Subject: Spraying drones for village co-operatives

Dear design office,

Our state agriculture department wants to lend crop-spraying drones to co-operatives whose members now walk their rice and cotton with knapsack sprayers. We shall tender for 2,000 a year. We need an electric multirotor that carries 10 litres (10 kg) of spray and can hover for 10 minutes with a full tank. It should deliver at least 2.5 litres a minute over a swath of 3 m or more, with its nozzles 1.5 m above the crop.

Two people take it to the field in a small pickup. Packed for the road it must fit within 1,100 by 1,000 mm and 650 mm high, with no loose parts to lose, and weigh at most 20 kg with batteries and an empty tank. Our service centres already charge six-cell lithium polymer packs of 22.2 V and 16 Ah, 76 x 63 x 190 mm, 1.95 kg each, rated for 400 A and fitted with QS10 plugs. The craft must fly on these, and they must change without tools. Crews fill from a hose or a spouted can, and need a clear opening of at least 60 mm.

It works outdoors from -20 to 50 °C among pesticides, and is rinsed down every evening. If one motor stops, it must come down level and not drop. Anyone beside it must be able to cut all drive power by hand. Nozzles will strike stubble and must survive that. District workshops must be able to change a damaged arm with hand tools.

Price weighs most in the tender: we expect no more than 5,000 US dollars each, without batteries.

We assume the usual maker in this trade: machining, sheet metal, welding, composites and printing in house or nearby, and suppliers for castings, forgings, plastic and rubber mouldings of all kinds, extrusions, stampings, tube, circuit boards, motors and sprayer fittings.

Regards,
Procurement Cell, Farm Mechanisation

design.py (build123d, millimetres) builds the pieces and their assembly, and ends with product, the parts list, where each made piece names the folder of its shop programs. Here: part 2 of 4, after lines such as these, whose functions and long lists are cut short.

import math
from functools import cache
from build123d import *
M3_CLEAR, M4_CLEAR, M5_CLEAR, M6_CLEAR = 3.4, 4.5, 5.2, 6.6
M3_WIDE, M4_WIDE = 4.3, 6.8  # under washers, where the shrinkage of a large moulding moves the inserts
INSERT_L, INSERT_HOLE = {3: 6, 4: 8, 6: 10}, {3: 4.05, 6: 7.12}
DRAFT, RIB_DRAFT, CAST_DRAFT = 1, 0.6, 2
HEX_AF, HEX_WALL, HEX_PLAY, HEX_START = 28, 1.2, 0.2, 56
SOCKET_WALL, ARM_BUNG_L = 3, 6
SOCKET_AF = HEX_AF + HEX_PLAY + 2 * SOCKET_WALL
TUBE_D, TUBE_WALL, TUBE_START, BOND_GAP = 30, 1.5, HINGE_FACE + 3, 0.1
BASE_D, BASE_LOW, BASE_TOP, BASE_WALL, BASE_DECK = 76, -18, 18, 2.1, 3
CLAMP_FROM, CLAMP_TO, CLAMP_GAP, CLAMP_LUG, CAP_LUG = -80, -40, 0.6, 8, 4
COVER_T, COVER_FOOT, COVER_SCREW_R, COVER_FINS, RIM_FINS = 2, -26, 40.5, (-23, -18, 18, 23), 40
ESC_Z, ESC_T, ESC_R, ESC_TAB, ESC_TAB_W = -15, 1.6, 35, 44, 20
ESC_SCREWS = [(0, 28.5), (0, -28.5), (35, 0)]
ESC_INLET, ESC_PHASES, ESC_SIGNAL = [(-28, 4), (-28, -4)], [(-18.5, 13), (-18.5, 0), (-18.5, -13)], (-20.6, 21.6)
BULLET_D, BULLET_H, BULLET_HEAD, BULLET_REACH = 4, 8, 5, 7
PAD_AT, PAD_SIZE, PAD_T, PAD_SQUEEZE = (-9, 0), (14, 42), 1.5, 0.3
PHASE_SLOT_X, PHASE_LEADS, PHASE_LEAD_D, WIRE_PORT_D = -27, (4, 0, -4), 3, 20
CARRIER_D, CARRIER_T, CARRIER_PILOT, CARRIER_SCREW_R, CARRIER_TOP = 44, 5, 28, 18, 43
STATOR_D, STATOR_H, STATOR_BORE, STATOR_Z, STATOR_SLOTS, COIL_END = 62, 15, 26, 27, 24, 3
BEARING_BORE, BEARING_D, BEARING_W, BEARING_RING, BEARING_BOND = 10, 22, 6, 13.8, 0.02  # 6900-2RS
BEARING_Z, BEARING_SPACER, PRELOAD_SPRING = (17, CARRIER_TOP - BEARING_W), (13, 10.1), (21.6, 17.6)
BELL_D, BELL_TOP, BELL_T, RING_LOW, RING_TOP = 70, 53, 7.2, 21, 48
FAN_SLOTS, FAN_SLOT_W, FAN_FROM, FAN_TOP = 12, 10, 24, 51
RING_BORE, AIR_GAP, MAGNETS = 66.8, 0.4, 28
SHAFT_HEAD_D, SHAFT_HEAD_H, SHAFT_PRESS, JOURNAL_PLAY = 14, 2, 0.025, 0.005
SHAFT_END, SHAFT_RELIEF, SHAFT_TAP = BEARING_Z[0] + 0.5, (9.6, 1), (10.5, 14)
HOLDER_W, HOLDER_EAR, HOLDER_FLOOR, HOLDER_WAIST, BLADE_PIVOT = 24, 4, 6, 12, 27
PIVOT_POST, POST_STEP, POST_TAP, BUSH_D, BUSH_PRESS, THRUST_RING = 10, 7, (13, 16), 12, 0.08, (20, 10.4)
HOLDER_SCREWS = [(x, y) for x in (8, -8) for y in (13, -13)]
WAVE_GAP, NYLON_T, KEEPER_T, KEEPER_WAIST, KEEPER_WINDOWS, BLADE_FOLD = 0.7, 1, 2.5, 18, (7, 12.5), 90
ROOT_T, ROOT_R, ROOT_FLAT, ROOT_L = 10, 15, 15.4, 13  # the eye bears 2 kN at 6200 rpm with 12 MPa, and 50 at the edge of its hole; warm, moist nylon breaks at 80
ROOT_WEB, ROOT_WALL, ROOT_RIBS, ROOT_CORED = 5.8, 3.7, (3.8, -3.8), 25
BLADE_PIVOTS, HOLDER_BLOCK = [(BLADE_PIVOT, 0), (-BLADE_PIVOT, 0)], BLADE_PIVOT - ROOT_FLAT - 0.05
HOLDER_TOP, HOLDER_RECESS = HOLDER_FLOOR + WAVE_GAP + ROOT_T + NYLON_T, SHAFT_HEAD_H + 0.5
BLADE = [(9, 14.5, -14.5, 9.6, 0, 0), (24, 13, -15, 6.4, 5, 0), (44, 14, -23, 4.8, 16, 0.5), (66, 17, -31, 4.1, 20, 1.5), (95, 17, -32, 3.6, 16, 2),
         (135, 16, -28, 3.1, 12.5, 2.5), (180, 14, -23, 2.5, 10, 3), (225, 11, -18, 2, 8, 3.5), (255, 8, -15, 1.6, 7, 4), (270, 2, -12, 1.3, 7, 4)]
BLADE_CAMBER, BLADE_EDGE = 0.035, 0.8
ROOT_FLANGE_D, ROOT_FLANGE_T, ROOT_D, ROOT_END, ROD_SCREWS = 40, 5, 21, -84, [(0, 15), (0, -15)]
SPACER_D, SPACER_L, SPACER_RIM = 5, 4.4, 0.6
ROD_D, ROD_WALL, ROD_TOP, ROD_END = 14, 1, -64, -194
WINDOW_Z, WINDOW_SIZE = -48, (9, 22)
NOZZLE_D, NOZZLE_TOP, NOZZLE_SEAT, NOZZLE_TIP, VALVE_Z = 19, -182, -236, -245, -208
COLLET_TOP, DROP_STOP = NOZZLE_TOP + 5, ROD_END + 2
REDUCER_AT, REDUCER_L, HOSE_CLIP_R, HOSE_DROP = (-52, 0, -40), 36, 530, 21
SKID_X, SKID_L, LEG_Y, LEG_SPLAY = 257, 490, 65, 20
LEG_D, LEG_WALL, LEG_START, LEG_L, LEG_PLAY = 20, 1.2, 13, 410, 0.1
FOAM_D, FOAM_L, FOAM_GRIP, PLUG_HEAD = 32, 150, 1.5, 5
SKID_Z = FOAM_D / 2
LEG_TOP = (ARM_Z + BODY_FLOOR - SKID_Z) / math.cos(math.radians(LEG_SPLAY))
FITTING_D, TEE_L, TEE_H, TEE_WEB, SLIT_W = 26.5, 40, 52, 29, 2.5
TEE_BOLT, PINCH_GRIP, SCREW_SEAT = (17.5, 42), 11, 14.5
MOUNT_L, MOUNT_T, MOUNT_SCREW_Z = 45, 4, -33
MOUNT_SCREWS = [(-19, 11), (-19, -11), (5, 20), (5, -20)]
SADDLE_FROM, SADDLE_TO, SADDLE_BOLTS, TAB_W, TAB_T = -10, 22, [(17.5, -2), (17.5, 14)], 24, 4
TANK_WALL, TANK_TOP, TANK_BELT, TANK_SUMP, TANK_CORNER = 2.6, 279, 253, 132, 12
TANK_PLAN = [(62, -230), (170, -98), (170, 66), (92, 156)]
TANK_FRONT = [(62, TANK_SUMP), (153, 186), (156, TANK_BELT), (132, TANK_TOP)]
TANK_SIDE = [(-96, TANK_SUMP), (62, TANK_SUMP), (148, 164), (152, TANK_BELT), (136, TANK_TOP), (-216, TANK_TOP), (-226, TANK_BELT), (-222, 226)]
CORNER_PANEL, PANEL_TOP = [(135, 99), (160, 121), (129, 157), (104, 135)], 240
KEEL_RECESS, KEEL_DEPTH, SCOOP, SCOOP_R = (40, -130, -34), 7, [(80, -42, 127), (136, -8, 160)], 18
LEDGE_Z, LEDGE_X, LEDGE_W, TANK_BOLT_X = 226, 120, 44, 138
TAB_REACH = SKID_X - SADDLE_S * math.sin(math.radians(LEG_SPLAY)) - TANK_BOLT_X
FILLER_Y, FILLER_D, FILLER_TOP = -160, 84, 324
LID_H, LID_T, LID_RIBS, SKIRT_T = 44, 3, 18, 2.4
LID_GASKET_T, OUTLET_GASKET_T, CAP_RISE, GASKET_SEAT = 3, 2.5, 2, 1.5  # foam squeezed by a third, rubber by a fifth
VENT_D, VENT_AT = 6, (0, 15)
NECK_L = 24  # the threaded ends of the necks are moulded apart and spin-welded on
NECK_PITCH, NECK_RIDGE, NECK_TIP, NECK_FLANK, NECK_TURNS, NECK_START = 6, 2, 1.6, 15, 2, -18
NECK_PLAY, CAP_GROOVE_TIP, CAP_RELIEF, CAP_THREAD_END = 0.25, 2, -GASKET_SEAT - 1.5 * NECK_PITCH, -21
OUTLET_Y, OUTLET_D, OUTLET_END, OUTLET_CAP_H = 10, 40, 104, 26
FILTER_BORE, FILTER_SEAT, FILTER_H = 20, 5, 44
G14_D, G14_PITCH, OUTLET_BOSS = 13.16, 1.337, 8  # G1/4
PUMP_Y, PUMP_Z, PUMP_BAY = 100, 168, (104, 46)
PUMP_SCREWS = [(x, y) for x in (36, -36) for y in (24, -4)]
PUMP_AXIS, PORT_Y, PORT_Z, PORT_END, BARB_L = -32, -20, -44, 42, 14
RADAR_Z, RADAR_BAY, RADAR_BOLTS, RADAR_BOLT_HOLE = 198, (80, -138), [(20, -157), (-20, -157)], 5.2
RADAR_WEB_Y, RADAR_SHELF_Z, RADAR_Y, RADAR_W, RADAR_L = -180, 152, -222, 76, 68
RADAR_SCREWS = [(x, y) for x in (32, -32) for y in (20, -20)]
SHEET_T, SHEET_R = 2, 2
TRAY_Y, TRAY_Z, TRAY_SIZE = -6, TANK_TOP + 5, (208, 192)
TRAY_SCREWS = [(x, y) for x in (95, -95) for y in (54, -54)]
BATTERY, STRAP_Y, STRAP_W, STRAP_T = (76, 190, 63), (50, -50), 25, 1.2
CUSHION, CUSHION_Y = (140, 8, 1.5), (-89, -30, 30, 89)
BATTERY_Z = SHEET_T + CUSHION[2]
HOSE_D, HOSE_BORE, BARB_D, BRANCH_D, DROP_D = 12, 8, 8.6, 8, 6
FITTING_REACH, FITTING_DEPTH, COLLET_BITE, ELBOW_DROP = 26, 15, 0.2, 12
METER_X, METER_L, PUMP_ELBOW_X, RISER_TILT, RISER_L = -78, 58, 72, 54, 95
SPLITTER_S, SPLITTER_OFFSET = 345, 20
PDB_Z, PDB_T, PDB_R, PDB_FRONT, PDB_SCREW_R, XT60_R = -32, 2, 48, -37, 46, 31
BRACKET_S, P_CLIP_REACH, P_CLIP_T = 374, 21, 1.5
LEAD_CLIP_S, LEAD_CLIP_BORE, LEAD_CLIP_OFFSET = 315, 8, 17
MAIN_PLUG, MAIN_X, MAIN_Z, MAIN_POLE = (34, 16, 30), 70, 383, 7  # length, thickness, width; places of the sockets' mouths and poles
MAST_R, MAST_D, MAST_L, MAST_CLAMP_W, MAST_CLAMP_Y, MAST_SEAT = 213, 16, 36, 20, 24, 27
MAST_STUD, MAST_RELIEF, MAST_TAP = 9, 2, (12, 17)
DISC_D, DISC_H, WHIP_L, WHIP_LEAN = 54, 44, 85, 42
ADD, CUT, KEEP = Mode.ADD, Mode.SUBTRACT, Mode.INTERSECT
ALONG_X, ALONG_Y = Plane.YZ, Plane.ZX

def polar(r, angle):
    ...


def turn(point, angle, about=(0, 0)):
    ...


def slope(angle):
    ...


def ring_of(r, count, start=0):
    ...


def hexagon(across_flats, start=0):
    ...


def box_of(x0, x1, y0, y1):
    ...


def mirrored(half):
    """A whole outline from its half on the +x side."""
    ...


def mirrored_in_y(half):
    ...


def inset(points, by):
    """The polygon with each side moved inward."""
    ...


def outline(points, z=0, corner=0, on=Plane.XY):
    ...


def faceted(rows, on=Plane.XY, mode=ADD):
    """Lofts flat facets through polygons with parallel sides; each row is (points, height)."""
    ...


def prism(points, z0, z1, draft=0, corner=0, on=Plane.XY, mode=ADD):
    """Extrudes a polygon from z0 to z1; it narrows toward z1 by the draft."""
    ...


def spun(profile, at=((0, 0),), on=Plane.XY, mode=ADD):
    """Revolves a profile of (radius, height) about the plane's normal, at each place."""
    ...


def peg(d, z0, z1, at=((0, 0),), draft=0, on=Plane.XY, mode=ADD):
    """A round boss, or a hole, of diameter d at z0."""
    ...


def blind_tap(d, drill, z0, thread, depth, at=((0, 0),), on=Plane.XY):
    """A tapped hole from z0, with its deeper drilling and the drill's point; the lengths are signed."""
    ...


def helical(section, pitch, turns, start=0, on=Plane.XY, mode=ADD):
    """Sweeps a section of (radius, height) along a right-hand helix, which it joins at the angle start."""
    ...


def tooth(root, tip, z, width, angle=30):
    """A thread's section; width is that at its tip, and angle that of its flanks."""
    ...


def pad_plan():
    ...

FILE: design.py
def carrier_profile():
    """Outside from the pilot's end up, and inside from the top down. The lower bearing takes the thrust on its shoulder; a wave spring preloads the upper, and both are bonded in."""
    low, seat, flange = BASE_TOP - BASE_DECK, (BEARING_D + BEARING_BOND) / 2, BASE_TOP + CARRIER_T
    pilot, tower = CARRIER_PILOT / 2 - 0.02, STATOR_BORE / 2 - 0.02
    outside = [(pilot - 0.5, low), (pilot, low + 0.5), (pilot, BASE_TOP), (CARRIER_D / 2, BASE_TOP), (CARRIER_D / 2, flange), (tower + 1.5, flange),
               (tower + 1.5, STATOR_Z), (tower, STATOR_Z), (tower, CARRIER_TOP - 0.5), (tower - 0.5, CARRIER_TOP)]
    inside = [(seat + 0.4, CARRIER_TOP), (seat, CARRIER_TOP - 0.4), (seat, BEARING_Z[1] - WAVE_GAP), (seat - 1.5, BEARING_Z[1] - WAVE_GAP),
              (seat - 1.5, BEARING_Z[0] + BEARING_W), (seat, BEARING_Z[0] + BEARING_W), (seat, low + 0.4), (seat + 0.4, low)]
    return outside, inside


def make_stator_carrier():
    outside, inside = carrier_profile()
    with BuildPart() as carrier:
        spun(outside + inside)
        peg(3, BASE_TOP, BASE_TOP + CARRIER_T, ring_of(CARRIER_SCREW_R, 4, 45), mode=CUT)
    return carrier.part


def make_stator():
    r, top = STATOR_D / 2, STATOR_Z + STATOR_H
    with BuildPart() as stator:
        with BuildSketch(Plane.XY.offset(STATOR_Z)):
            Circle(r)
            with PolarLocations(r - 5, STATOR_SLOTS, 180 / STATOR_SLOTS):
                Rectangle(14, 1.2, mode=CUT)
            Circle(STATOR_BORE / 2, mode=CUT)
        extrude(amount=STATOR_H)
        with BuildSketch(Plane.XY.offset(STATOR_Z - COIL_END)):
            with PolarLocations(r - 7, STATOR_SLOTS):
                Rectangle(9, 3.6)
        extrude(amount=top + 2 * COIL_END - STATOR_Z)
    return stator.part


def make_magnet_ring():
    with BuildPart() as ring:
        with BuildSketch(Plane.XY.offset(STATOR_Z - 1)):
            Circle(BELL_D / 2 - 1)
            Circle(STATOR_D / 2 + AIR_GAP, mode=CUT)
            with PolarLocations(STATOR_D / 2 + 1, MAGNETS):
                Rectangle(5, 1.2, mode=CUT)
        extrude(amount=STATOR_H + 2)
        spun([(RING_BORE / 2, RING_LOW), (BELL_D / 2, RING_LOW), (BELL_D / 2, RING_TOP), (RING_BORE / 2, RING_TOP)])
    return ring.part


def bell_profile():
    """From the hub's face out along the underside to the rim, and in again over the top."""
    under, spigot, hub = BELL_TOP - BELL_T, RING_BORE / 2 - 0.03, BEARING_RING / 2 - 0.2
    return [(hub, CARRIER_TOP), (hub + 2.5, under), (spigot - 0.4, under), (spigot, under + 0.4), (spigot, RING_TOP), (BELL_D / 2, RING_TOP), (BELL_D / 2, BELL_TOP - 0.8), (BELL_D / 2 - 6, BELL_TOP)]


def make_rotor_bell():
    """Closed above against spray. The vanes between its slots are a fan, which draws air up through the windings and throws it out over the ring."""
    bore = BEARING_BORE / 2
    with BuildPart() as bell:
        spun([(bore, CARRIER_TOP), *bell_profile(), (bore + 0.5, BELL_TOP), (bore, BELL_TOP - 0.5)])
        with BuildSketch(Plane.XY.offset(FAN_TOP)):
            with PolarLocations(FAN_FROM + BELL_D / 4, FAN_SLOTS):
                SlotCenterToCenter(BELL_D / 2, FAN_SLOT_W)
        extrude(amount=-BELL_T, mode=CUT)
        peg(3, BELL_TOP - BELL_T, BELL_TOP, HOLDER_SCREWS, mode=CUT)
    return bell.part


def shaft_journal():
    """The ground length: it slides into the bearings, whose inner rings and spacer the end screw clamps; the bell's seat ends in a relief under the head."""
    r = BEARING_BORE / 2
    return [(r - JOURNAL_PLAY / 2, SHAFT_END + 0.4), (r - JOURNAL_PLAY / 2, CARRIER_TOP), (r + SHAFT_PRESS / 2, CARRIER_TOP + 0.5), (r + SHAFT_PRESS / 2, BELL_TOP - SHAFT_RELIEF[1])]


def make_rotor_shaft():
    r, head, top, neck = BEARING_BORE / 2, SHAFT_HEAD_D / 2 - 0.02, BELL_TOP + SHAFT_HEAD_H, SHAFT_RELIEF[0] / 2
    with BuildPart() as shaft:
        spun([(0, SHAFT_END), (r - 0.4, SHAFT_END), *shaft_journal(), (neck, BELL_TOP - SHAFT_RELIEF[1]), (neck, BELL_TOP), (head, BELL_TOP), (head, top - 0.4), (head - 0.4, top), (0, top)])
        blind_tap(6, 5, SHAFT_END, *SHAFT_TAP)
    return shaft.part


def bar_plan(waist=HOLDER_WAIST):
    """The holder's bar and its keeper: round at the pivots, waisted between them."""
    with BuildSketch() as plan:
        with Locations(*BLADE_PIVOTS):
            Circle(HOLDER_W / 2)
        Rectangle(2 * BLADE_PIVOT, waist)
        fillet([v for v in plan.vertices() if abs(abs(v.Y) - waist / 2) < 0.01], 4)
    return plan.sketch


def foot_plan():
    with BuildSketch() as plan:
        SlotCenterToCenter(2 * BLADE_PIVOT, HOLDER_W)
        RectangleRounded(2 * HOLDER_SCREWS[0][0] + 9, 2 * HOLDER_SCREWS[0][1] + 11, 3)
        fillet([v for v in plan.vertices() if abs(abs(v.Y) - HOLDER_W / 2) < 0.01 and abs(v.X) < BLADE_PIVOT - 1], 3.5)
    return plan.sketch


def post_sizes():
    """A post's radius, that of its step, and its top, which stays under the keeper's face."""
    return PIVOT_POST / 2 - 0.02, POST_STEP / 2 - 0.03, HOLDER_TOP + KEEPER_T - 0.2


def make_blade_holder():
    """The block between the posts stops each blade when it is folded. The posts' steps fit the keeper, which takes half the blades' pull."""
    post, step, top = post_sizes()
    with BuildPart() as holder:
        extrude(foot_plan(), HOLDER_EAR)
        extrude(bar_plan(), HOLDER_FLOOR)
        prism(box_of(-HOLDER_BLOCK, HOLDER_BLOCK, -HOLDER_WAIST / 2, HOLDER_WAIST / 2), HOLDER_FLOOR, HOLDER_TOP)
        spun([(0, HOLDER_FLOOR), (post, HOLDER_FLOOR), (post, HOLDER_TOP - 0.3), (post - 0.3, HOLDER_TOP), (step, HOLDER_TOP), (step, top - 0.3), (step - 0.3, top), (0, top)], BLADE_PIVOTS)
        blind_tap(4, 3.3, top, -POST_TAP[0], -POST_TAP[1], BLADE_PIVOTS)
        peg(M3_CLEAR, 0, HOLDER_EAR, HOLDER_SCREWS, mode=CUT)
        peg(SHAFT_HEAD_D, 0, HOLDER_RECESS, mode=CUT)
        peg(KEEPER_WINDOWS[0], 0, HOLDER_TOP, mode=CUT)
    return holder.part


def make_wave_spring(outer, inner, strip):
    """Three waves, as it lies under a blade's root or a bearing; when free, the first is 1.3 high and the second 1.6."""
    swing = (WAVE_GAP + 0.1 - strip) / 2
    rings = [[(*polar(r, a), swing * (1 - math.cos(math.radians(3 * a))) + z) for r, z in ((inner / 2, 0), (outer / 2, 0), (outer / 2, strip), (inner / 2, strip))] for a in range(0, 360, 15)]
    facets = [corners for a, b in zip(rings, rings[1:] + rings[:1]) for k in range(4) for corners in ((a[k - 1], a[k], b[k]), (a[k - 1], b[k], b[k - 1]))]
    with BuildPart() as spring:
        add(Solid(Shell([Face(Wire.make_polygon(corners)) for corners in facets])))
    return spring.part


def make_blade_keeper():
    width, apart = KEEPER_WINDOWS
    with BuildPart() as keeper:
        with BuildSketch():
            add(bar_plan(KEEPER_WAIST))
            Circle(width / 2, mode=CUT)
            with Locations((apart, 0), (-apart, 0)):
                SlotCenterToCenter(2, width, mode=CUT)
        extrude(amount=KEEPER_T)
        peg(POST_STEP, 0, KEEPER_T, BLADE_PIVOTS, mode=CUT)
    return keeper.part


def aerofoil(row, hand):
    """Points of the upper face, the mean line and the lower face of one section, from the leading edge back."""
    x, lead, trail, thick, pitch, rise = row
    shank = max(0, 1 - pitch / 16) if x < BLADE[2][0] else 0
    upper, mean, lower = [], [], []
    for u in (0, 0.06, 0.18, 0.35, 0.6, 0.82, 1):
        y = lead + (trail - lead) * u
        z = rise + y * slope(pitch) + (1 - shank) * BLADE_CAMBER * (lead - trail) * 4 * u * (1 - u)
        full = (1 - shank) * 2.6 * math.sqrt(u) * (1 - u) + shank * (0.6 + 1.6 * u * (1 - u))
        half = (BLADE_EDGE + (thick - BLADE_EDGE) * full) / 2
        for line, height in ((upper, z + half), (mean, z), (lower, z - half)):
            line.append((hand * y, height))
    return upper, mean, lower


def root_pockets():
    """Core the blade's root from above; the eye, a rim and two ribs stay."""
    floor, r = ROOT_WEB / 2, ROOT_R - ROOT_WALL
    with BuildPart() as pockets:
        peg(2 * r, floor, ROOT_T, draft=-3)
        prism(mirrored_in_y([(0, r - 0.1), (ROOT_L, r - 0.1), (ROOT_CORED, r - 2.5)]), floor, ROOT_T, -3, 2)
        peg(BUSH_D + 2 * ROOT_WALL, floor, ROOT_T, draft=3, mode=CUT)
        for y in ROOT_RIBS:
            prism(box_of(0, ROOT_CORED + 1, y - 1, y + 1), floor, ROOT_T, 3, mode=CUT)
    return pockets.part


def blade(hand):
    """hand 1 lifts when it turns anticlockwise seen from above. Blades are weighed and fitted in pairs within 0.1 g; each rotor is then balanced with putty under its bell."""
    with BuildPart() as wing:
        for row in BLADE:
            upper, _, lower = aerofoil(row, hand)
            with BuildSketch(ALONG_X.offset(row[0])):
                with BuildLine():
                    Spline(*upper)
                    Line(upper[-1], lower[-1])
                    Spline(*lower[::-1])
                    Line(lower[0], upper[0])
                make_face()
        loft()
        with BuildSketch():
            Circle(ROOT_R)
            add(outline(mirrored_in_y([(0, ROOT_R), (2, ROOT_FLAT), (ROOT_L, ROOT_FLAT)])))
        extrude(amount=ROOT_T / 2, both=True)
        peg(BUSH_D, -ROOT_T, ROOT_T, mode=CUT)
        add([root_pockets(), Rot(180, 0, 0) * root_pockets()], mode=CUT)
    return wing.part


@cache
def make_blade_ccw():
    return blade(1)


@cache
def make_blade_cw():
    with BuildPart() as wing:
        mirror(make_blade_ccw(), Plane.XZ)
    return wing.part


def esc_plan():
    with BuildSketch() as plan:
        Circle(ESC_R)
        Rectangle(ESC_TAB, ESC_TAB_W, align=(Align.MIN, Align.CENTER))
        fillet([v for v in plan.vertices() if v.X > 0], 1)
    return plan.sketch


def make_motor_controller():
    with BuildPart() as board:
        extrude(esc_plan(), ESC_T)
        peg(3.2, 0, ESC_T, ESC_SCREWS, mode=CUT)
        peg(3, 0, ESC_T, ESC_INLET + ESC_PHASES, mode=CUT)
    return board.part


def make_phase_socket():
    """Soldered upright in the board, whose top is z = 0."""
    with BuildPart() as socket:
        spun([(0, -ESC_T - 0.5), (1.3, -ESC_T - 0.5), (1.3, 0), (2.5, 0), (2.5, BULLET_H), (BULLET_D / 2, BULLET_H), (BULLET_D / 2, 1), (0, 1)])
    return socket.part


def make_phase_plug():
    """A low bullet plug in its sleeve; the lead leaves toward +x."""
    with BuildPart() as plug:
        spun([(0, 1.5), (BULLET_D / 2 + 0.02, 1.5), (BULLET_D / 2 + 0.02, BULLET_H), (3, BULLET_H), (3, BULLET_H + BULLET_HEAD), (0, BULLET_H + BULLET_HEAD)])
        peg(PHASE_LEAD_D + 1.4, 0, BULLET_REACH, [(0, BULLET_H + BULLET_HEAD / 2)], on=ALONG_X)
    return plug.part


def make_thermal_pad():
    with BuildPart() as pad:
        prism(inset(pad_plan(), 0.5), 0, PAD_T, corner=2)
    return pad.part


# ---------------------------------------------------------------- Drop rods

def make_rod_root():
    """Soft, so that the rod swings aside when it strikes something. The hose enters by the window."""
    under = COVER_FOOT - ROOT_FLANGE_T
    with BuildPart() as root:
        spun([(5.5, COVER_FOOT), (ROOT_FLANGE_D / 2, COVER_FOOT), (ROOT_FLANGE_D / 2 - 0.3, under), (ROOT_D / 2 + 0.7, under), (ROOT_D / 2, ROD_TOP), (ROOT_D / 2, ROOT_END),
              (ROD_D / 2 - 0.2, ROOT_END), (ROD_D / 2 - 0.2, ROD_TOP), (5, ROD_TOP)])
        prism(window_plan(), -ROOT_D, 0, corner=4, on=ALONG_X, mode=CUT)
        peg(SPACER_D, under, COVER_FOOT, ROD_SCREWS, mode=CUT)
    return root.part


def window_plan():
    return box_of(-WINDOW_SIZE[0] / 2, WINDOW_SIZE[0] / 2, WINDOW_Z - WINDOW_SIZE[1] / 2, WINDOW_Z + WINDOW_SIZE[1] / 2)


def sleeve(outer, inner, z0, z1, on=Plane.XY):
    with BuildPart() as tube:
        spun([(inner / 2, z0), (outer / 2, z0), (outer / 2, z1), (inner / 2, z1)], on=on)
    return tube.part


def make_drop_rod():
    return sleeve(ROD_D, ROD_D - 2 * ROD_WALL, ROD_END, ROD_TOP)


def make_flanged_spacer():
    """Takes the screw's force through the rod root's soft flange."""
    under = COVER_FOOT - SPACER_L
    with BuildPart() as spacer:
        spun([(1.6, COVER_FOOT), (SPACER_D / 2, COVER_FOOT), (SPACER_D / 2, under), (3.7, under), (3.7, under - SPACER_RIM), (1.6, under - SPACER_RIM)])
    return spacer.part


def ear_clamp_for(d, z, bite=0.06):
    """Crimped round a diameter d, from z up."""
    with BuildPart() as clamp:
        add(sleeve(d - bite + 1.2, d - bite, z, z + 6))
        prism(box_of(d / 2, d / 2 + 3, -3, 3), z, z + 6)
    return clamp.part


def make_nozzle_body():
    """With the drip valve's housing at its side, and a push-in collet for the hose, which stands above the rod's socket."""
    bore, grip = ROD_D / 2 - 0.05, DROP_D / 2 - COLLET_BITE
    with BuildPart() as body:
        spun([(bore, NOZZLE_TOP), (NOZZLE_D / 2, NOZZLE_TOP), (NOZZLE_D / 2, ROD_END - 3), (8, ROD_END - 5), (8, NOZZLE_SEAT + 14), (9, NOZZLE_SEAT + 13), (9, NOZZLE_SEAT), (0, NOZZLE_SEAT),
              (0, DROP_STOP), (grip, DROP_STOP), (grip, COLLET_TOP), (5.5, COLLET_TOP), (5.5, COLLET_TOP - 1.2), (4.2, COLLET_TOP - 1.2), (4.2, COLLET_TOP - 2.5), (5.5, COLLET_TOP - 2.5), (5.5, ROD_END), (bore, ROD_END)])
        spun([(0, 0), (7, 0), (7, -11), (11, -11), (11, -22), (6.5, -23), (6.5, -32), (0, -32)], [(0, VALVE_Z)], ALONG_X)
        peg(3, NOZZLE_SEAT, DROP_STOP, mode=CUT)
    return body.part


def make_drop_hose():
    """From the nozzle's collet up the rod, and out of the root's window into the reducer."""
    (x, _, z), bend = REDUCER_AT, 18
    with BuildPart() as hose:
        with BuildLine() as path:
            Line((0, 0, DROP_STOP), (0, 0, z - bend))
            TangentArc((0, 0, z - bend), (-bend, 0, z), tangent=(0, 0, 1))
            Line((-bend, 0, z), (x + 4, 0, z))
        with BuildSketch(Plane.XY.offset(DROP_STOP)):
            Circle(DROP_D / 2)
            Circle(DROP_D / 2 - 1, mode=CUT)
        sweep(path=path.line)
    return hose.part


def make_nozzle_cap():
    with BuildPart() as cap:
        spun([(9, NOZZLE_SEAT + 11), (12, NOZZLE_SEAT + 11), (12, NOZZLE_SEAT - 1), (9, NOZZLE_SEAT - 5), (5.1, NOZZLE_SEAT - 5), (5.1, NOZZLE_SEAT - 2), (9, NOZZLE_SEAT - 2)])
        peg(4, NOZZLE_SEAT, NOZZLE_SEAT + 11, ring_of(12, 6))
    return cap.part


def make_fan_tip():
    with BuildPart() as tip:
        spun([(1.5, NOZZLE_SEAT), (7.5, NOZZLE_SEAT), (7.5, NOZZLE_SEAT - 2), (5, NOZZLE_SEAT - 2), (5, NOZZLE_TIP), (0.6, NOZZLE_TIP), (0.6, NOZZLE_TIP + 3), (1.5, NOZZLE_TIP + 4)])
        prism([(0, NOZZLE_TIP + 2), (1, NOZZLE_TIP), (-1, NOZZLE_TIP)], -6, 6, on=ALONG_X, mode=CUT)
    return tip.part


# ---------------------------------------------------------------- Landing gear

LEVEL = Plane(Rot(0, LEG_SPLAY, 0))  # the horizontal, as a leg sees it


def make_leg():
    with BuildPart() as leg:
        add(sleeve(LEG_D, LEG_D - 2 * LEG_WALL, LEG_START, LEG_START + LEG_L))
        peg(M3_CLEAR, -LEG_D, LEG_D, [(LEG_TOP + MOUNT_SCREW_Z, 0)], on=ALONG_Y, mode=CUT)
    return leg.part


def make_skid():
    with BuildPart() as skid:
        add(sleeve(LEG_D, LEG_D - 2 * LEG_WALL, -SKID_L / 2, SKID_L / 2, ALONG_Y))
        peg(M3_CLEAR, -LEG_D, LEG_D, [(LEG_Y, 0), (-LEG_Y, 0)], on=ALONG_X, mode=CUT)
    return skid.part


def make_skid_sleeve():
    return sleeve(FOAM_D, LEG_D - FOAM_GRIP, 0, FOAM_L)


def make_skid_plug():
    r = LEG_D / 2 - LEG_WALL + 0.5
    with BuildPart() as plug:
        spun([(0, PLUG_HEAD), (10, PLUG_HEAD), (13, PLUG_HEAD - 3), (13, 0), (r, 0), (r, -10), (r - 1, -12), (r - 3, -12), (r - 3.3, 1), (0, 1)])
    return plug.part


def level_plate(plan, top, thickness, corner):
    """A plate that lies level while the leg leans; its edges are drafted along the leg."""
    squash = math.cos(math.radians(LEG_SPLAY))
    with BuildPart() as plate:
        prism([(x * squash, y) for x, y in plan], 22, -22, DRAFT, corner)
        prism(box_of(-90, 90, -90, 90), top - thickness, top, on=LEVEL, mode=KEEP)
    return plate.part


def make_leg_mount(drilled=True):
    """Its origin is where the leg's axis meets the body's floor."""
    seat, bore = LEG_START + LEG_L - LEG_TOP, (LEG_D + LEG_PLAY) / 2
    with BuildPart() as gusset:
        prism(box_of(-26, -11, -1.6, 1.6), 9, -32, RIB_DRAFT)
        prism([(-25, 9), (-25, 4), (-12, -32), (-12, 9)], -2, 2, on=Plane.XZ, mode=KEEP)
    with BuildPart() as mount:
        peg(FITTING_D + 1, 8, -MOUNT_L, draft=RIB_DRAFT)
        prism(box_of(-3.5, 3.5, -SCREW_SEAT - 0.4, SCREW_SEAT + 0.4), 8, -MOUNT_L, RIB_DRAFT, 1.5)
        add(gusset.part)
        prism(box_of(-60, 60, -60, 60), 0, 40, on=LEVEL, mode=CUT)
        add(level_plate(mirrored_in_y([(-27, 16), (2, 28), (11, 26), (15.5, 8)]), 0, MOUNT_T, 5))
        spun([(0, seat + 5), (7, seat + 5), (7, seat + 1), (bore - 0.5, seat - 0.5), (bore - 0.1, 1 - MOUNT_L), (bore + 0.8, -MOUNT_L), (0, -MOUNT_L)], mode=CUT)
        peg(LEG_D + 1, 8, seat + 3.5, draft=DRAFT, mode=CUT)
        if drilled:
            spun([(0, seat + bore * slope(31)), (bore, seat), (bore, -MOUNT_L), (0, -MOUNT_L)], mode=CUT)
            peg(M4_CLEAR, -MOUNT_T - 0.5, 1, MOUNT_SCREWS, on=LEVEL, mode=CUT)
            peg(M3_CLEAR, -LEG_D, LEG_D, [(MOUNT_SCREW_Z, 0)], on=ALONG_Y, mode=CUT)
    return mount.part


def tee_socket():
    """The leg stands on a rim, inside which the floor is open."""
    r = LEG_D / 2
    with BuildPart() as socket:
        spun([(0, 0), (r - 1.8, 0), (r - 1.6, LEG_START), (r, LEG_START), (r, TEE_H - 0.8), (r + 0.8, TEE_H), (0, TEE_H)])
    return socket.part


def make_tee_clamp():
    """The sleeve is bolted to the skid; the slit socket pinches the leg."""
    (y, z), r = TEE_BOLT, FITTING_D / 2
    with BuildPart() as tee:
        peg(FITTING_D, -TEE_L / 2, TEE_L / 2, on=ALONG_Y)
        peg(FITTING_D - 0.5, 0, TEE_H)
        for side in (1, -1):
            prism([(8, z - 9), (y + 4.5, z - 5), (y + 4.5, z + 5), (8, z + 9)], 0, side * PINCH_GRIP / 2, DRAFT, 3, ALONG_X)
            prism(mirrored([(TEE_L / 2 - 0.5, 8), (TEE_L / 2 - 1, r + 1), (r - 2, TEE_WEB)]), 0, side * 1.6, DRAFT, on=ALONG_X)
            peg(9, side * (r - 3), side * SCREW_SEAT, draft=DRAFT, on=ALONG_X)
        peg(LEG_D + LEG_PLAY, -TEE_L, TEE_L, on=ALONG_Y, mode=CUT)
        add(tee_socket(), mode=CUT)
        prism(box_of(-SLIT_W / 2, SLIT_W / 2, 0, y + 10), LEG_START + 15, TEE_H, mode=CUT)
        peg(M3_CLEAR, -LEG_D, LEG_D, [TEE_BOLT, (0, 0)], on=ALONG_X, mode=CUT)
    return tee.part


def make_tank_clamp(drilled=True):
    """A slit collar on the leg, with a level tab under the tank's ledge."""
    x, tip, level_side = SADDLE_BOLTS[0][0], -TAB_REACH - 10, Plane(LEVEL.location * Plane.XZ.location)
    with BuildPart() as clamp:
        peg(FITTING_D - 0.5, SADDLE_FROM, SADDLE_TO)
        for side in (1, -1):
            prism(box_of(8, x + 5, SADDLE_FROM + 1, SADDLE_TO - 1), 0, side * PINCH_GRIP / 2, DRAFT, 3, Plane.XZ)
            prism([(tip + 14, -1), (-6, -1), (-8, -13.5), (tip + 17, -TAB_T - 1)], 0, side * 1.8, on=level_side)
        prism(mirrored_in_y([(tip, TAB_W / 4), (tip + 6, TAB_W / 2), (-4, TAB_W / 2)]), -TAB_T, 0, on=LEVEL)
        spun([(0, SADDLE_FROM - 5), (LEG_D / 2, SADDLE_FROM - 5), (LEG_D / 2, SADDLE_TO - 0.8), (LEG_D / 2 + 0.8, SADDLE_TO), (0, SADDLE_TO)], mode=CUT)
        prism(box_of(0, x + 10, -SLIT_W / 2, SLIT_W / 2), SADDLE_FROM, SADDLE_TO, mode=CUT)
        peg(M3_CLEAR, -LEG_D, LEG_D, [(z, x) for x, z in SADDLE_BOLTS], on=ALONG_Y, mode=CUT)
        if drilled:
            peg(M6_CLEAR, -TAB_T - 0.5, 1, [(-TAB_REACH, 0)], on=LEVEL, mode=CUT)
    return clamp.part


# ---------------------------------------------------------------- Tank

def tank_inserts():
    """Places of the heat-set inserts: point on the skin, way into the tank, thread."""
    return ([((sx * TANK_BOLT_X, sy * LEG_Y, LEDGE_Z), 1, 6) for sx in (1, -1) for sy in (1, -1)] + [((x, PUMP_Y + y, PUMP_Z), 1, 4) for x, y in PUMP_SCREWS]
            + [((x, y, RADAR_Z), 1, 4) for x, y in RADAR_BOLTS] + [((x, TRAY_Y + y, TRAY_Z), -1, 4) for x, y in TRAY_SCREWS])


@cache
def tank_facets():
    """The faceted block inside the tank's rounded corners."""
    plan = mirrored(TANK_PLAN)
    with BuildPart() as block:
        faceted([(inset(plan, TANK_CORNER + lean), z) for z, lean in ((TANK_SUMP, 8), (TANK_BELT, 0), (TANK_TOP, 10))])
        prism(inset(mirrored(TANK_FRONT), TANK_CORNER), -300, 300, on=Plane.XZ, mode=KEEP)
        prism(inset(TANK_SIDE, TANK_CORNER), -200, 200, on=ALONG_X, mode=KEEP)
    return block.part


def necks():
    """Diameter, mouth and length of the filler and of the outlet."""
    return [(FILLER_D, Plane((0, FILLER_Y, FILLER_TOP)), FILLER_TOP - TANK_TOP), (OUTLET_D, Plane((0, OUTLET_Y, OUTLET_END), (1, 0, 0), (0, 0, -1)), TANK_SUMP - OUTLET_END)]


@cache
def tank_form(wall=0, neck=0):
    """The tank's skin, or the room inside a wall; neck lengthens both openings."""
    with BuildPart() as form:
        add(tank_facets())
        offset(amount=TANK_CORNER - wall, kind=Kind.ARC)
        bays = [(box_of(*sorted((sx * LEDGE_X, sx * 200)), sy * LEG_Y - LEDGE_W / 2, sy * LEG_Y + LEDGE_W / 2), LEDGE_Z) for sx in (1, -1) for sy in (1, -1)]
        bays += [(box_of(-PUMP_BAY[0] / 2, PUMP_BAY[0] / 2, PUMP_BAY[1], 200), PUMP_Z), (box_of(-RADAR_BAY[0] / 2, RADAR_BAY[0] / 2, -260, RADAR_BAY[1]), RADAR_Z)]
        bays += [([(sx * x, y) for x, y in CORNER_PANEL], PANEL_TOP) for sx in (1, -1)] + [(box_of(-KEEL_RECESS[0] / 2, KEEL_RECESS[0] / 2, *KEEL_RECESS[1:]), TANK_SUMP + KEEL_DEPTH)]
        for plan, ceiling in bays:
            with BuildPart(mode=CUT) as bay:
                prism(inset(plan, -wall), ceiling + wall, TANK_SUMP - 10, -3, 8 + wall)
                fillet(bay.edges().group_by(Axis.Z)[-1], 4 + wall)
        for sx in (1, -1):
            start, end = (Vector(sx * x, y, z) for x, y, z in SCOOP)
            with BuildSketch(Plane(start, end - start, (end - start).cross(Vector(0, 0, 1)))) as half:
                with Locations(((end - start).length / 2, 0)):
                    SlotCenterToCenter((end - start).length, 2 * (SCOOP_R + wall))
                split(bisect_by=Plane.XZ, keep=Keep.TOP)
            revolve(half.sketch, Axis(start, end - start), mode=CUT)
        for d, mouth, length in necks():
            r, foot = d / 2 - wall, -length - wall
            flare = [(r + 0.7 * wall, foot), (r, foot + 0.7 * wall)] if wall else []
            spun([(0, foot - 5), (r + 0.7 * wall, foot - 5), *flare, (r, neck - NECK_L), (0, neck - NECK_L)], on=mouth)
        spun([(0, TANK_TOP - 5), (21 - wall * 1.4, TANK_TOP - 5), (11 - wall * 0.4, TRAY_Z - wall), (0, TRAY_Z - wall)], [(x, TRAY_Y + y) for x, y in TRAY_SCREWS])
        for (x, y, z), way, thread in tank_inserts():
            r, end = (thread + 1) / 2, z + way * (INSERT_L[thread] + 1)
            dome = [(r + dr, end + way * dz) for dr, dz in (polar(wall, a) for a in ((0, 45, 90) if wall else (0,)))]
            spun([(0, z - way), (r + wall, z - way), *dome, (0, end + way * wall)], [(x, y)], mode=CUT)
    return form.part


@cache
def make_tank():
    with BuildPart() as tank:
        add(tank_form())
        add(tank_form(TANK_WALL, 1), mode=CUT)
    return tank.part


def threaded_neck(d):
    """Its mouth is z = 0; a spigot centres it on the tank's stub. The bead at its foot and the thread's crest guide the cap square before the threads meet."""
    r, bore, crest = d / 2, d / 2 - TANK_WALL, d / 2 + NECK_RIDGE
    with BuildPart() as neck:
        spun([(bore, 0), (r, 0), (r, 2.2 - NECK_L), (crest, 1.4 - NECK_L), (crest, -NECK_L), (bore - 0.1, -NECK_L), (bore - 0.2, -NECK_L - 2), (bore - 1.7, -NECK_L - 2), (bore - 1.6, 1 - NECK_L), (bore - 0.3, 3 - NECK_L)])
        helical(tooth(r - 0.3, crest, NECK_START, NECK_TIP, NECK_FLANK), NECK_PITCH, NECK_TURNS, -90)
    return neck.part


def make_filler_neck():
    return threaded_neck(FILLER_D)


def make_outlet_neck():
    return threaded_neck(OUTLET_D)


def cap_groove(neck):
    """The section of the groove that a cap's thread is cut as; its lower flank bears under the neck's ridge."""
    middle = NECK_START - CAP_RISE + (CAP_GROOVE_TIP - NECK_TIP) / 2 + NECK_PLAY * slope(NECK_FLANK)
    return tooth(neck / 2 - NECK_PLAY, neck / 2 + NECK_RIDGE + NECK_PLAY, middle - NECK_PITCH, CAP_GROOVE_TIP, NECK_FLANK)


def screw_cap(neck, height, ribs, rib_d, threaded):
    """A ribbed cap, open toward -z; its floor's inner face is z = 0, and presses the gasket on the neck's mouth. Its thread and relief are turned, where a mould would unscrew a core."""
    bore, land, rim = neck / 2 + NECK_PLAY, neck / 2 + NECK_RIDGE + NECK_PLAY + 0.05, LID_T - height
    r, flare = land + SKIRT_T, (CAP_THREAD_END - rim) * slope(RIB_DRAFT)
    spun([(0, 0), (bore - 0.25, 0), (bore, CAP_THREAD_END + 1), (land, CAP_THREAD_END - 0.2), (land + flare, rim + 0.8), (land + flare + 0.8, rim), (r + 0.3, rim), (r - 0.3, LID_T - 1.5), (r - 1.8, LID_T), (0, LID_T)])
    peg(rib_d, rim, -1, ring_of(r + 0.2, ribs), DRAFT)
    if threaded:
        peg(2 * bore, rim, -GASKET_SEAT, mode=CUT)
        peg(2 * land, CAP_RELIEF, -GASKET_SEAT, mode=CUT)
        helical(cap_groove(neck), NECK_PITCH, NECK_TURNS + 1, 30, mode=CUT)

def make_tank_lid(threaded=True):
    with BuildPart() as lid:
        screw_cap(FILLER_D, LID_H, LID_RIBS, 4, threaded)
        peg(VENT_D, 0, LID_T, [VENT_AT], mode=CUT)
    return lid.part


def make_vent_valve():
    """A duckbill: it lets air into the emptying tank or water out of the body's well, and nothing back."""
    r = VENT_D / 2 + 0.3
    with BuildPart() as valve:
        spun([(1.5, LID_T + 1), (r + 1.5, LID_T + 1), (r + 1.5, LID_T), (r, LID_T), (r, 0), (r + 0.5, 0), (1, -8), (0, -8), (0, -7), (1.5, -1)])
    return valve.part


def make_outlet_cap(tapped=True):
    with BuildPart() as cap:
        screw_cap(OUTLET_D, OUTLET_CAP_H, 12, 3.5, tapped)
        peg(G14_D + 7, LID_T, LID_T + OUTLET_BOSS, draft=DRAFT)
        peg(FILTER_BORE + 0.08, 0, -FILTER_SEAT, draft=DRAFT)
        peg(FILTER_BORE - 4, -FILTER_SEAT, 0, draft=DRAFT, mode=CUT)
        peg(G14_D if tapped else 10, LID_T + OUTLET_BOSS, 0, draft=0 if tapped else DRAFT, mode=CUT)
    return cap.part


def gasket_sizes(neck):
    return neck + 0.4, neck - 12


def make_lid_gasket():
    return sleeve(*gasket_sizes(FILLER_D), 0, LID_GASKET_T)


def make_outlet_gasket():
    return sleeve(*gasket_sizes(OUTLET_D), 0, OUTLET_GASKET_T)


def windows(d, count, z0, z1):
    for a in range(count):
        prism([turn(p, 360 * a / count) for p in box_of(d / 4, d, -d * 0.9 / count, d * 0.9 / count)], z0, z1, mode=CUT)


def make_filler_strainer():
    """Hangs by its rim on the shoulder inside the filler's neck, clear of the lid's gasket."""
    bore, seat = FILLER_D / 2 - TANK_WALL, 1 - NECK_L
    r, floor = bore - 2, seat - 55
    with BuildPart() as basket:
        spun([(bore - 1.6, seat), (bore - 0.95, seat + 1), (bore - 0.95, seat + 4), (r - 1.5, seat + 4), (r * 0.8 - 1.5, floor + 1.5), (0, floor + 1.5), (0, floor), (r * 0.8, floor), (r, seat)])
        windows(2 * r, 8, floor + 4, seat - 5)
    return basket.part


def make_outlet_filter():
    """Pushed onto the spigot in the outlet cap."""
    r = FILTER_BORE / 2 - 0.05
    with BuildPart() as basket:
        spun([(r, 0), (r + 1.5, 0), (r + 1.5, -FILTER_H), (0, -FILTER_H), (0, 1.5 - FILTER_H), (r, 1.5 - FILTER_H)])
        windows(FILTER_BORE + 3, 6, 4 - FILTER_H, -FILTER_SEAT - 1)
    return basket.part


def tray_plan():
    w, l, side = TRAY_SIZE[0] / 2, TRAY_SIZE[1] / 2, BATTERY[0] + 1
    with BuildSketch() as plan:
        add(outline(mirrored([(side, -l), (w, 30 - l), (w, -38), (side + 5, -24), (side + 5, 24), (w, 38), (w, l - 30), (side, l)]), corner=6))
        with Locations(*TRAY_SCREWS):
            Circle(M4_WIDE / 2, mode=CUT)
        with Locations(*[(x, y) for x in (side, -side) for y in STRAP_Y]):
            SlotOverall(STRAP_W + 6, 4, rotation=90, mode=CUT)
        with GridLocations(71, CUSHION_Y[1] - CUSHION_Y[0], 2, 3):
            RectangleRounded(61, 48, 8, mode=CUT)
    return plan.sketch


def make_battery_plate():
    with BuildPart() as plate:
        extrude(tray_plan(), SHEET_T)
    return plate.part


def make_battery_pad():
    with BuildPart() as pad:
        Box(*CUSHION, align=(Align.CENTER, Align.CENTER, Align.MIN))
    return pad.part


def make_battery():
    """Its leads and its balancing socket are at the rear."""
    with BuildPart() as pack:
        Box(*BATTERY, align=(Align.CENTER, Align.CENTER, Align.MIN))
        fillet(pack.edges(), 4)
        prism(box_of(14, 20, -10, 10), BATTERY[1] / 2 - 5, BATTERY[1] / 2, on=ALONG_Y, mode=CUT)
    return pack.part


def make_battery_strap():
    loop = box_of(-BATTERY[0], BATTERY[0], -BATTERY_Z, BATTERY[2])
    with BuildPart() as strap:
        prism(inset(loop, -STRAP_T), -STRAP_W / 2, STRAP_W / 2, corner=1 + STRAP_T, on=ALONG_X)
        prism(box_of(-15, 15, BATTERY[2] + 0.5, BATTERY[2] + 4), -STRAP_W / 2 - 3, STRAP_W / 2 + 3, corner=1, on=ALONG_X)
        prism(loop, -STRAP_W, STRAP_W, corner=1, on=ALONG_X, mode=CUT)
    return strap.part


def make_radar_bracket():
    """A Z of sheet: one flange under the tank's nose, the other carries the radar."""
    rear, front, web = RADAR_BAY[1] - 8, RADAR_Y - RADAR_L / 2, RADAR_WEB_Y
    path = [(rear, RADAR_Z), (web, RADAR_Z), (web, RADAR_SHELF_Z + SHEET_T), (front, RADAR_SHELF_Z + SHEET_T)]
    back = [(front, RADAR_SHELF_Z), (web + SHEET_T, RADAR_SHELF_Z), (web + SHEET_T, RADAR_Z - SHEET_T), (rear, RADAR_Z - SHEET_T)]
    with BuildPart() as bracket:
        with BuildSketch(ALONG_X) as section:
            add(outline(path + back))
            for corners, r in (((path[1], back[1]), SHEET_R + SHEET_T), ((path[2], back[2]), SHEET_R)):
                fillet([v for v in section.vertices() if any(math.dist((v.X, v.Y), c) < 0.01 for c in corners)], r)
        extrude(amount=RADAR_W / 2, both=True)
        prism(radar_bracket_plan(), RADAR_SHELF_Z, RADAR_Z, corner=4, mode=KEEP)
        peg(RADAR_BOLT_HOLE, RADAR_SHELF_Z, RADAR_Z, RADAR_BOLTS, mode=CUT)
        peg(M4_CLEAR, RADAR_SHELF_Z, RADAR_Z, [(x, RADAR_Y + y) for x, y in RADAR_SCREWS], mode=CUT)
    return bracket.part


def radar_bracket_plan(stretch=0):
    neck = RADAR_BAY[0] / 2 - 10
    return mirrored([(RADAR_W / 2, RADAR_Y - RADAR_L / 2), (RADAR_W / 2, RADAR_Y + 26), (neck, RADAR_Y + 34), (neck, RADAR_BAY[1] - 8 + stretch)])


def make_height_radar():
    """Its flange's face is z = 0, and it looks down."""
    with BuildPart() as radar:
        prism(box_of(-RADAR_W / 2, RADAR_W / 2, -RADAR_L / 2, RADAR_L / 2), 0, -6, corner=8)
        prism(box_of(-26, 26, -28, 28), -6, -24, 5, 6)
        for side in (1, -1):
            prism(box_of(-16, 16, side * RADAR_L / 2 - 4, side * RADAR_L / 2 + 4), 0, -6, corner=3, mode=CUT)
            prism(box_of(*sorted((side * 25, side * (RADAR_W / 2 - 1))), -1.5, 1.5), -6, -9)
            for y in (9, -9):
                prism(box_of(side * 32.5 - 2.2, side * 32.5 + 2.2, y - 5, y + 5), 0, -6, corner=2, mode=CUT)
        peg(9, 26, 40, [(-14, 0)], on=ALONG_Y)
        peg(4, 0, -6, RADAR_SCREWS, mode=CUT)
    return radar.part


# ---------------------------------------------------------------- Pump and plumbing

def make_pump_housing():
    """Its feet lie on z = 0 and it hangs below them; the head is toward -y. A screw on the head sets the bypass."""
    with BuildPart() as pump:
        spun([(0, 2), (26, 2), (26, 54), (24, 56), (0, 56)], [(PUMP_AXIS, 0)], ALONG_Y)
        prism(box_of(-25, 25, -30, 4), -4, -58, corner=6)
        prism(box_of(-18, 18, -46, -28), -14, -52, corner=4)
        prism(mirrored([(10, -27), (19, -12), (19, 0)]), -58, -66, 10, 4)
        prism(box_of(-11, 11, -12, -3), -66, -68, corner=4)
        peg(4.5, -58, -60, [(0, -28)] + mirrored([(20.5, -17), (21.5, 0)]))
        peg(7, -46, -50, [(PUMP_AXIS, 0)], on=ALONG_Y)
        for side in (1, -1):
            prism(box_of(*sorted((side * 22, side * 43)), -14, 34), 0, -4, corner=3)
            prism(box_of(*sorted((side * 22, side * 29)), -10, 14), -4, PUMP_AXIS)
            peg(6, -4, 56, [(PUMP_AXIS, side * 26.5)], on=ALONG_Y)
            peg(14, side * 20, side * (PORT_END - BARB_L), [(PORT_Y, PORT_Z)], on=ALONG_X)
        peg(BARB_D, -PORT_END, PORT_END, [(PORT_Y, PORT_Z)], on=ALONG_X)
        peg(6, -PORT_END, PORT_END, [(PORT_Y, PORT_Z)], on=ALONG_X, mode=CUT)
        peg(M4_WIDE, 0, -4, PUMP_SCREWS, mode=CUT)
        peg(3.5, 0, -4, mirrored([(PUMP_SCREWS[0][0], 6.5), (PUMP_SCREWS[0][0], 13.5)]), mode=CUT)
        peg(8, 40, 56, [(PUMP_AXIS + 10, 2)], on=ALONG_Y, mode=CUT)
        spun([(0, -14), (3.03, -14), (3.03, -10), (13, -10), (13, 0), (3.03, 0), (3.03, 12), (22, 12), (22, 46), (3.03, 46), (3.03, 52), (0, 52)], [(PUMP_AXIS, 0)], ALONG_Y, CUT)
    return pump.part


def make_pump_rotor():
    with BuildPart() as rotor:
        spun([(0, -13.95), (3, -13.95), (3, 14), (21, 14), (21, 44), (3, 44), (3, 51.95), (0, 51.95)], on=ALONG_Y)
        peg(19, -8, -2, [(1.5, 0)], on=ALONG_Y)
    return rotor.part


def push_in(hose, on, reach=FITTING_REACH, depth=FITTING_DEPTH):
    """One port of a push-in fitting, along the plane's normal from its origin."""
    r = hose / 2
    spun([(0, 0), (r + 2, 0), (r + 2, reach - depth), (r + 4, reach - depth + 2), (r + 4, reach - 4), (r + 1.5, reach - 4), (r + 1.5, reach - 2), (r + 4, reach - 2), (r + 4, reach), (0, reach)], on=on)


def push_in_bore(hose, on, reach=FITTING_REACH, depth=FITTING_DEPTH):
    grip = hose / 2 - COLLET_BITE
    spun([(0, -hose / 4), (hose / 3, -hose / 4), (hose / 3, reach - depth), (grip, reach - depth), (grip, reach), (0, reach)], on=on, mode=CUT)


def fitting(ports):
    with BuildPart() as body:
        Sphere(max(hose for hose, _ in ports) / 2 + 2.5)
        for hose, on in ports:
            push_in(hose, on)
        for hose, on in ports:
            push_in_bore(hose, on)
    return body.part


BACK_X, DOWN = Plane((0, 0, 0), (0, 1, 0), (-1, 0, 0)), Plane((0, 0, 0), (1, 0, 0), (0, 0, -1))


def make_union_elbow():
    return fitting([(HOSE_D, BACK_X), (HOSE_D, DOWN)])


def make_reducing_tee():
    return fitting([(HOSE_D, Plane.XY), (BRANCH_D, ALONG_X), (BRANCH_D, BACK_X)])


def make_outlet_elbow():
    with BuildPart() as elbow:
        Sphere(HOSE_D / 2 + 2.5)
        push_in(HOSE_D, BACK_X)
        peg(15, 0, ELBOW_DROP)
        prism(hexagon(17), ELBOW_DROP - 3, ELBOW_DROP)
        peg(G14_D, ELBOW_DROP, ELBOW_DROP + 8)
        push_in_bore(HOSE_D, BACK_X)
        peg(HOSE_BORE - 0.5, -3, ELBOW_DROP + 8, mode=CUT)
    return elbow.part


def make_y_splitter():
    with BuildPart() as splitter:
        spun([(0, -18), (7, -18), (7, 8), (0, 8)])
        prism(box_of(-13, 13, -5, 5), 7, 16, corner=3)
        spun([(0, 12), (6.8, 12), (6.8, 32), (0, 32)], [(7.5, 0), (-7.5, 0)])
        peg(BRANCH_D, -18, -6, mode=CUT)
        peg(5, -6, 12, mode=CUT)
        peg(BRANCH_D, 20, 32, [(7.5, 0), (-7.5, 0)], mode=CUT)
        peg(5, 10, 20, [(7.5, 0), (-7.5, 0)], mode=CUT)
        prism(box_of(-8, 8, -2, 2), 9, 13, mode=CUT)
    return splitter.part


def make_hose_reducer():
    half = REDUCER_L / 2
    with BuildPart() as reducer:
        spun([(BRANCH_D / 2, -half), (7, -half), (7, -4), (5, -2), (5, 2), (6, 4), (6, half), (DROP_D / 2 - COLLET_BITE, half), (DROP_D / 2 - COLLET_BITE, 4), (2, 4), (2, -4), (BRANCH_D / 2, -4)], on=ALONG_X)
    return reducer.part


def make_flow_meter():
    with BuildPart() as meter:
        peg(34, -9, 13, [(0, -6)])
        peg(6, -9, 13, [turn((0, 11), a, (0, -6)) for a in (45, 135, 225, 315)])
        peg(BARB_D, -METER_L / 2, METER_L / 2, on=ALONG_X)
        peg(6, -METER_L / 2, METER_L / 2, on=ALONG_X, mode=CUT)
    return meter.part


def straight_hose(length):
    return sleeve(HOSE_D, HOSE_BORE, 0, length, ALONG_X)


HOSE_STOP, METER_BARB = FITTING_REACH - FITTING_DEPTH, 11
OUTLET_FLOOR = OUTLET_END - CAP_RISE
ELBOW_Z = OUTLET_FLOOR - LID_T - OUTLET_BOSS - ELBOW_DROP
PORT = (PUMP_Y + PORT_Y, PUMP_Z + PORT_Z)


def make_outlet_hose():
    return straight_hose(-METER_X - METER_L / 2 + METER_BARB - HOSE_STOP)


def make_pump_hose():
    return straight_hose(PUMP_ELBOW_X - HOSE_STOP - PORT_END + BARB_L)


def make_riser_hose():
    return straight_hose(RISER_L - 2 * HOSE_STOP)


def make_suction_hose():
    """From the meter round to the pump's inlet."""
    start, end, far = (METER_X - METER_L / 2 + METER_BARB, OUTLET_Y, ELBOW_Z), (BARB_L - PORT_END, *PORT), METER_X - METER_L / 2 - 3
    with BuildPart() as hose:
        with BuildLine() as path:
            Line(start, (far, *start[1:]))
            TangentArc((far, *start[1:]), (far, *end[1:]), tangent=(-1, 0, 0))
            Line((far, *end[1:]), end)
        with BuildSketch(Plane(start, z_dir=(-1, 0, 0))):
            Circle(HOSE_D / 2)
            Circle(HOSE_BORE / 2, mode=CUT)
        sweep(path=path.line)
    return hose.part


def double_clip(tube, hose, apart):
    """Two open rings back to back: the large one springs over a tube, the small one holds a hose."""
    with BuildPart() as clip:
        peg(tube + 4, -5, 5)
        peg(hose + 3.2, -5, 5, [(0, -apart)])
        prism(box_of(-3, 3, -apart, 0), -5, 5)
        peg(tube, -5, 5, mode=CUT)
        peg(hose, -5, 5, [(0, -apart)], mode=CUT)
        prism(box_of(-tube * 0.42, tube * 0.42, 0, tube), -5, 5, mode=CUT)
        prism(box_of(-hose * 0.4, hose * 0.4, -apart - hose, -apart), -5, 5, mode=CUT)
    return clip.part


def make_arm_hose_clip():
    return double_clip(TUBE_D, BRANCH_D, HOSE_DROP)


def make_leg_hose_clip():
    return double_clip(LEG_D, 14, SPLITTER_OFFSET)


def make_lead_clip():
    return double_clip(LEG_D, LEAD_CLIP_BORE, LEAD_CLIP_OFFSET)


# ---------------------------------------------------------------- Electrics

def power_socket(size):
    """The board half of a keyed two-pole plug, with its solder pins below z = 0."""
    w, d, h, pitch, hole = size
    with BuildPart() as socket:
        prism(keyed(w, d), 0, h * 0.6)
        prism(inset(keyed(w, d), 1), h * 0.6, h * 1.2)
        peg(hole - 0.2, -PDB_T - 1, 0, [(0, pitch / 2), (0, -pitch / 2)])
    return socket.part


def power_plug(size):
    w, d, h = size[:3]
    with BuildPart() as plug:
        prism(keyed(w, d), h * 0.6, h * 1.9)
        prism(inset(keyed(w, d), 1.03), h * 0.6, h * 1.2, mode=CUT)
    return plug.part


def keyed(w, d):
    return mirrored([(d / 5, -w / 2), (d / 2, d / 3 - w / 2), (d / 2, w / 2)])


def unit_case(size, ports):
    """An electronic unit with a socket in the side at each (x, y) of ports."""
    w, l, h = size
    with BuildPart() as case:
        prism(box_of(-w / 2, w / 2, -l / 2, l / 2), 0, h, corner=3)
        chamfer(case.edges().group_by(Axis.Z)[-1], 1)
        for x, y in ports:
            dx, dy = (2, l / 5) if abs(x) == 1 else (w / 3, 2)
            prism(box_of(x * w / 2 - dx, x * w / 2 + dx, y * l / 2 - dy, y * l / 2 + dy), h / 2 - 3, h / 2 + 3, mode=CUT)
    return case.part


BRACKET_Y = LEG_Y + LEG_D / 2 + P_CLIP_T
BRACKET_BOLT = turn((SKID_X - P_CLIP_REACH, SKID_Z + BRACKET_S), LEG_SPLAY, (SKID_X, SKID_Z))
PLUG_SCREWS = mirrored([(MAIN_X - MAIN_PLUG[0] / 2, MAIN_Z + side * (MAIN_PLUG[2] / 2 + 4)) for side in (1, -1)])


def plug_bracket_plan():
    """It bridges the packs' way out; the main leads pass over its waist."""
    (x, z), (seat, top), low = BRACKET_BOLT, PLUG_SCREWS[0], PLUG_SCREWS[1][1] - 5
    with BuildSketch() as plan:
        add(outline(mirrored([(x - 22, low), (x - 12, z - 7), (x + 7, z - 7), (x + 7, z + 8), (seat + 22, MAIN_Z - 6), (seat + 7, top + 5), (seat - 7, top + 5), (seat - 22, MAIN_Z - 6)]), corner=5))
        with Locations((x, z), (-x, z)):
            Circle(M4_CLEAR / 2, mode=CUT)
        with Locations(*PLUG_SCREWS):
            Circle(M3_CLEAR / 2, mode=CUT)
    return plan.sketch


def make_plug_bracket():
    with BuildPart() as bracket:
        extrude(plug_bracket_plan(), SHEET_T)
    return bracket.part


def make_p_clip():
    """Round a leg, with its tab toward -x on the +y side."""
    r = LEG_D / 2 + P_CLIP_T
    with BuildPart() as clip:
        peg(2 * r, -6, 6)
        prism(box_of(-P_CLIP_REACH - 6, 0, r - P_CLIP_T, r), -6, 6)
        peg(LEG_D, -6, 6, mode=CUT)
        peg(M4_CLEAR, 0, r, [(0, -P_CLIP_REACH)], on=ALONG_Y, mode=CUT)
    return clip.part


def make_main_socket():
    """Lies on the bracket, at y = 0, with its mouth toward -x."""
    l, t, w = MAIN_PLUG
    with BuildPart() as socket:
        prism(box_of(0, t, -w / 2, w / 2), 0, l, corner=3, on=ALONG_X)
        prism(box_of(-w / 2 - 8, w / 2 + 8, l / 2 - 5, l / 2 + 5), 0, 5, corner=3, on=ALONG_Y)
        prism(inset(main_key(), 0.03), 0, 12, on=ALONG_X, mode=CUT)
        peg(3, 0, 5, [(side * (w / 2 + 4), l / 2) for side in (1, -1)], on=ALONG_Y, mode=CUT)
    return socket.part


def main_key():
    _, t, w = MAIN_PLUG
    return [(y + t / 2, z) for y, z in keyed(w - 4, t - 4)]


def make_battery_plug():
    l, t, w = MAIN_PLUG
    with BuildPart() as plug:
        prism(box_of(0.5, t - 0.5, -w / 2, w / 2), 0, -l + 6, corner=3, on=ALONG_X)
        prism(main_key(), 0, 12, on=ALONG_X)
    return plug.part


def make_mast_clamp():
    """Half a saddle on the hexagonal arm, with a boss for the mast above or the whip below. Each half takes the other's screw."""
    half, lug = MAST_CLAMP_W / 2, MAST_CLAMP_Y + 5
    with BuildPart() as clamp:
        prism(hexagon(HEX_AF + 2 * SOCKET_WALL), -half, half, on=ALONG_X)
        prism(box_of(-half, half, -lug, lug), CLAMP_GAP, SOCKET_AF, DRAFT, mode=KEEP)
        prism(box_of(-half + 2, half - 2, -lug, lug), CLAMP_GAP, CLAMP_GAP + CAP_LUG, DRAFT, 4)
        peg(7, CLAMP_GAP, CLAMP_GAP + 9, [(0, -MAST_CLAMP_Y)], DRAFT)
        peg(MAST_D - 2, HEX_AF / 2 + 1, MAST_SEAT, draft=DRAFT)
        prism(hexagon(HEX_AF - 0.08), -half, half, on=ALONG_X, mode=CUT)
        peg(INSERT_HOLE[6], MAST_SEAT, MAST_SEAT - INSERT_L[6] - 0.5, draft=RIB_DRAFT, mode=CUT)
        peg(3.2, 0, 6, [(0, MAST_CLAMP_Y)], -RIB_DRAFT, mode=CUT)
        peg(2.25, 0, 10, [(0, -MAST_CLAMP_Y)], -RIB_DRAFT, mode=CUT)
    return clamp.part


def make_antenna_mast():
    r = MAST_D / 2
    with BuildPart() as mast:
        spun([(0, -MAST_STUD), (2.4, -MAST_STUD), (3, 0.6 - MAST_STUD), (3, -MAST_RELIEF), (2.3, -MAST_RELIEF), (2.3, 0), (r - 0.5, 0), (r, 0.5), (r, MAST_L - 0.5), (r - 0.5, MAST_L), (0, MAST_L)])
        blind_tap(8, 6.8, MAST_L, -MAST_TAP[0], -MAST_TAP[1])
    return mast.part


def make_satellite_antenna():
    r = DISC_D / 2
    with BuildPart() as antenna:
        spun([(0, -10), (4, -10), (4, 0), (9, 0), (10, 12), (14, DISC_H - 18), (r - 3, DISC_H - 11), (r, DISC_H - 10), (r, DISC_H - 5), (r - 8, DISC_H - 1), (0, DISC_H)])
    return antenna.part


def make_whip_antenna():
    """Its stud points up from z = 0; the whip leans out from a knuckle."""
    with BuildPart() as whip:
        spun([(0, 8), (3, 8), (3, 0), (5.5, 0), (5, -10), (0, -10)])
        with Locations((0, 0, -10)):
            Sphere(5.5)
        spun([(0, 0), (4, 0), (3, -25), (2, -WHIP_L), (0, -WHIP_L)], on=Plane(Pos(0, 0, -10) * Rot(0, -WHIP_LEAN, 0)))
    return whip.part
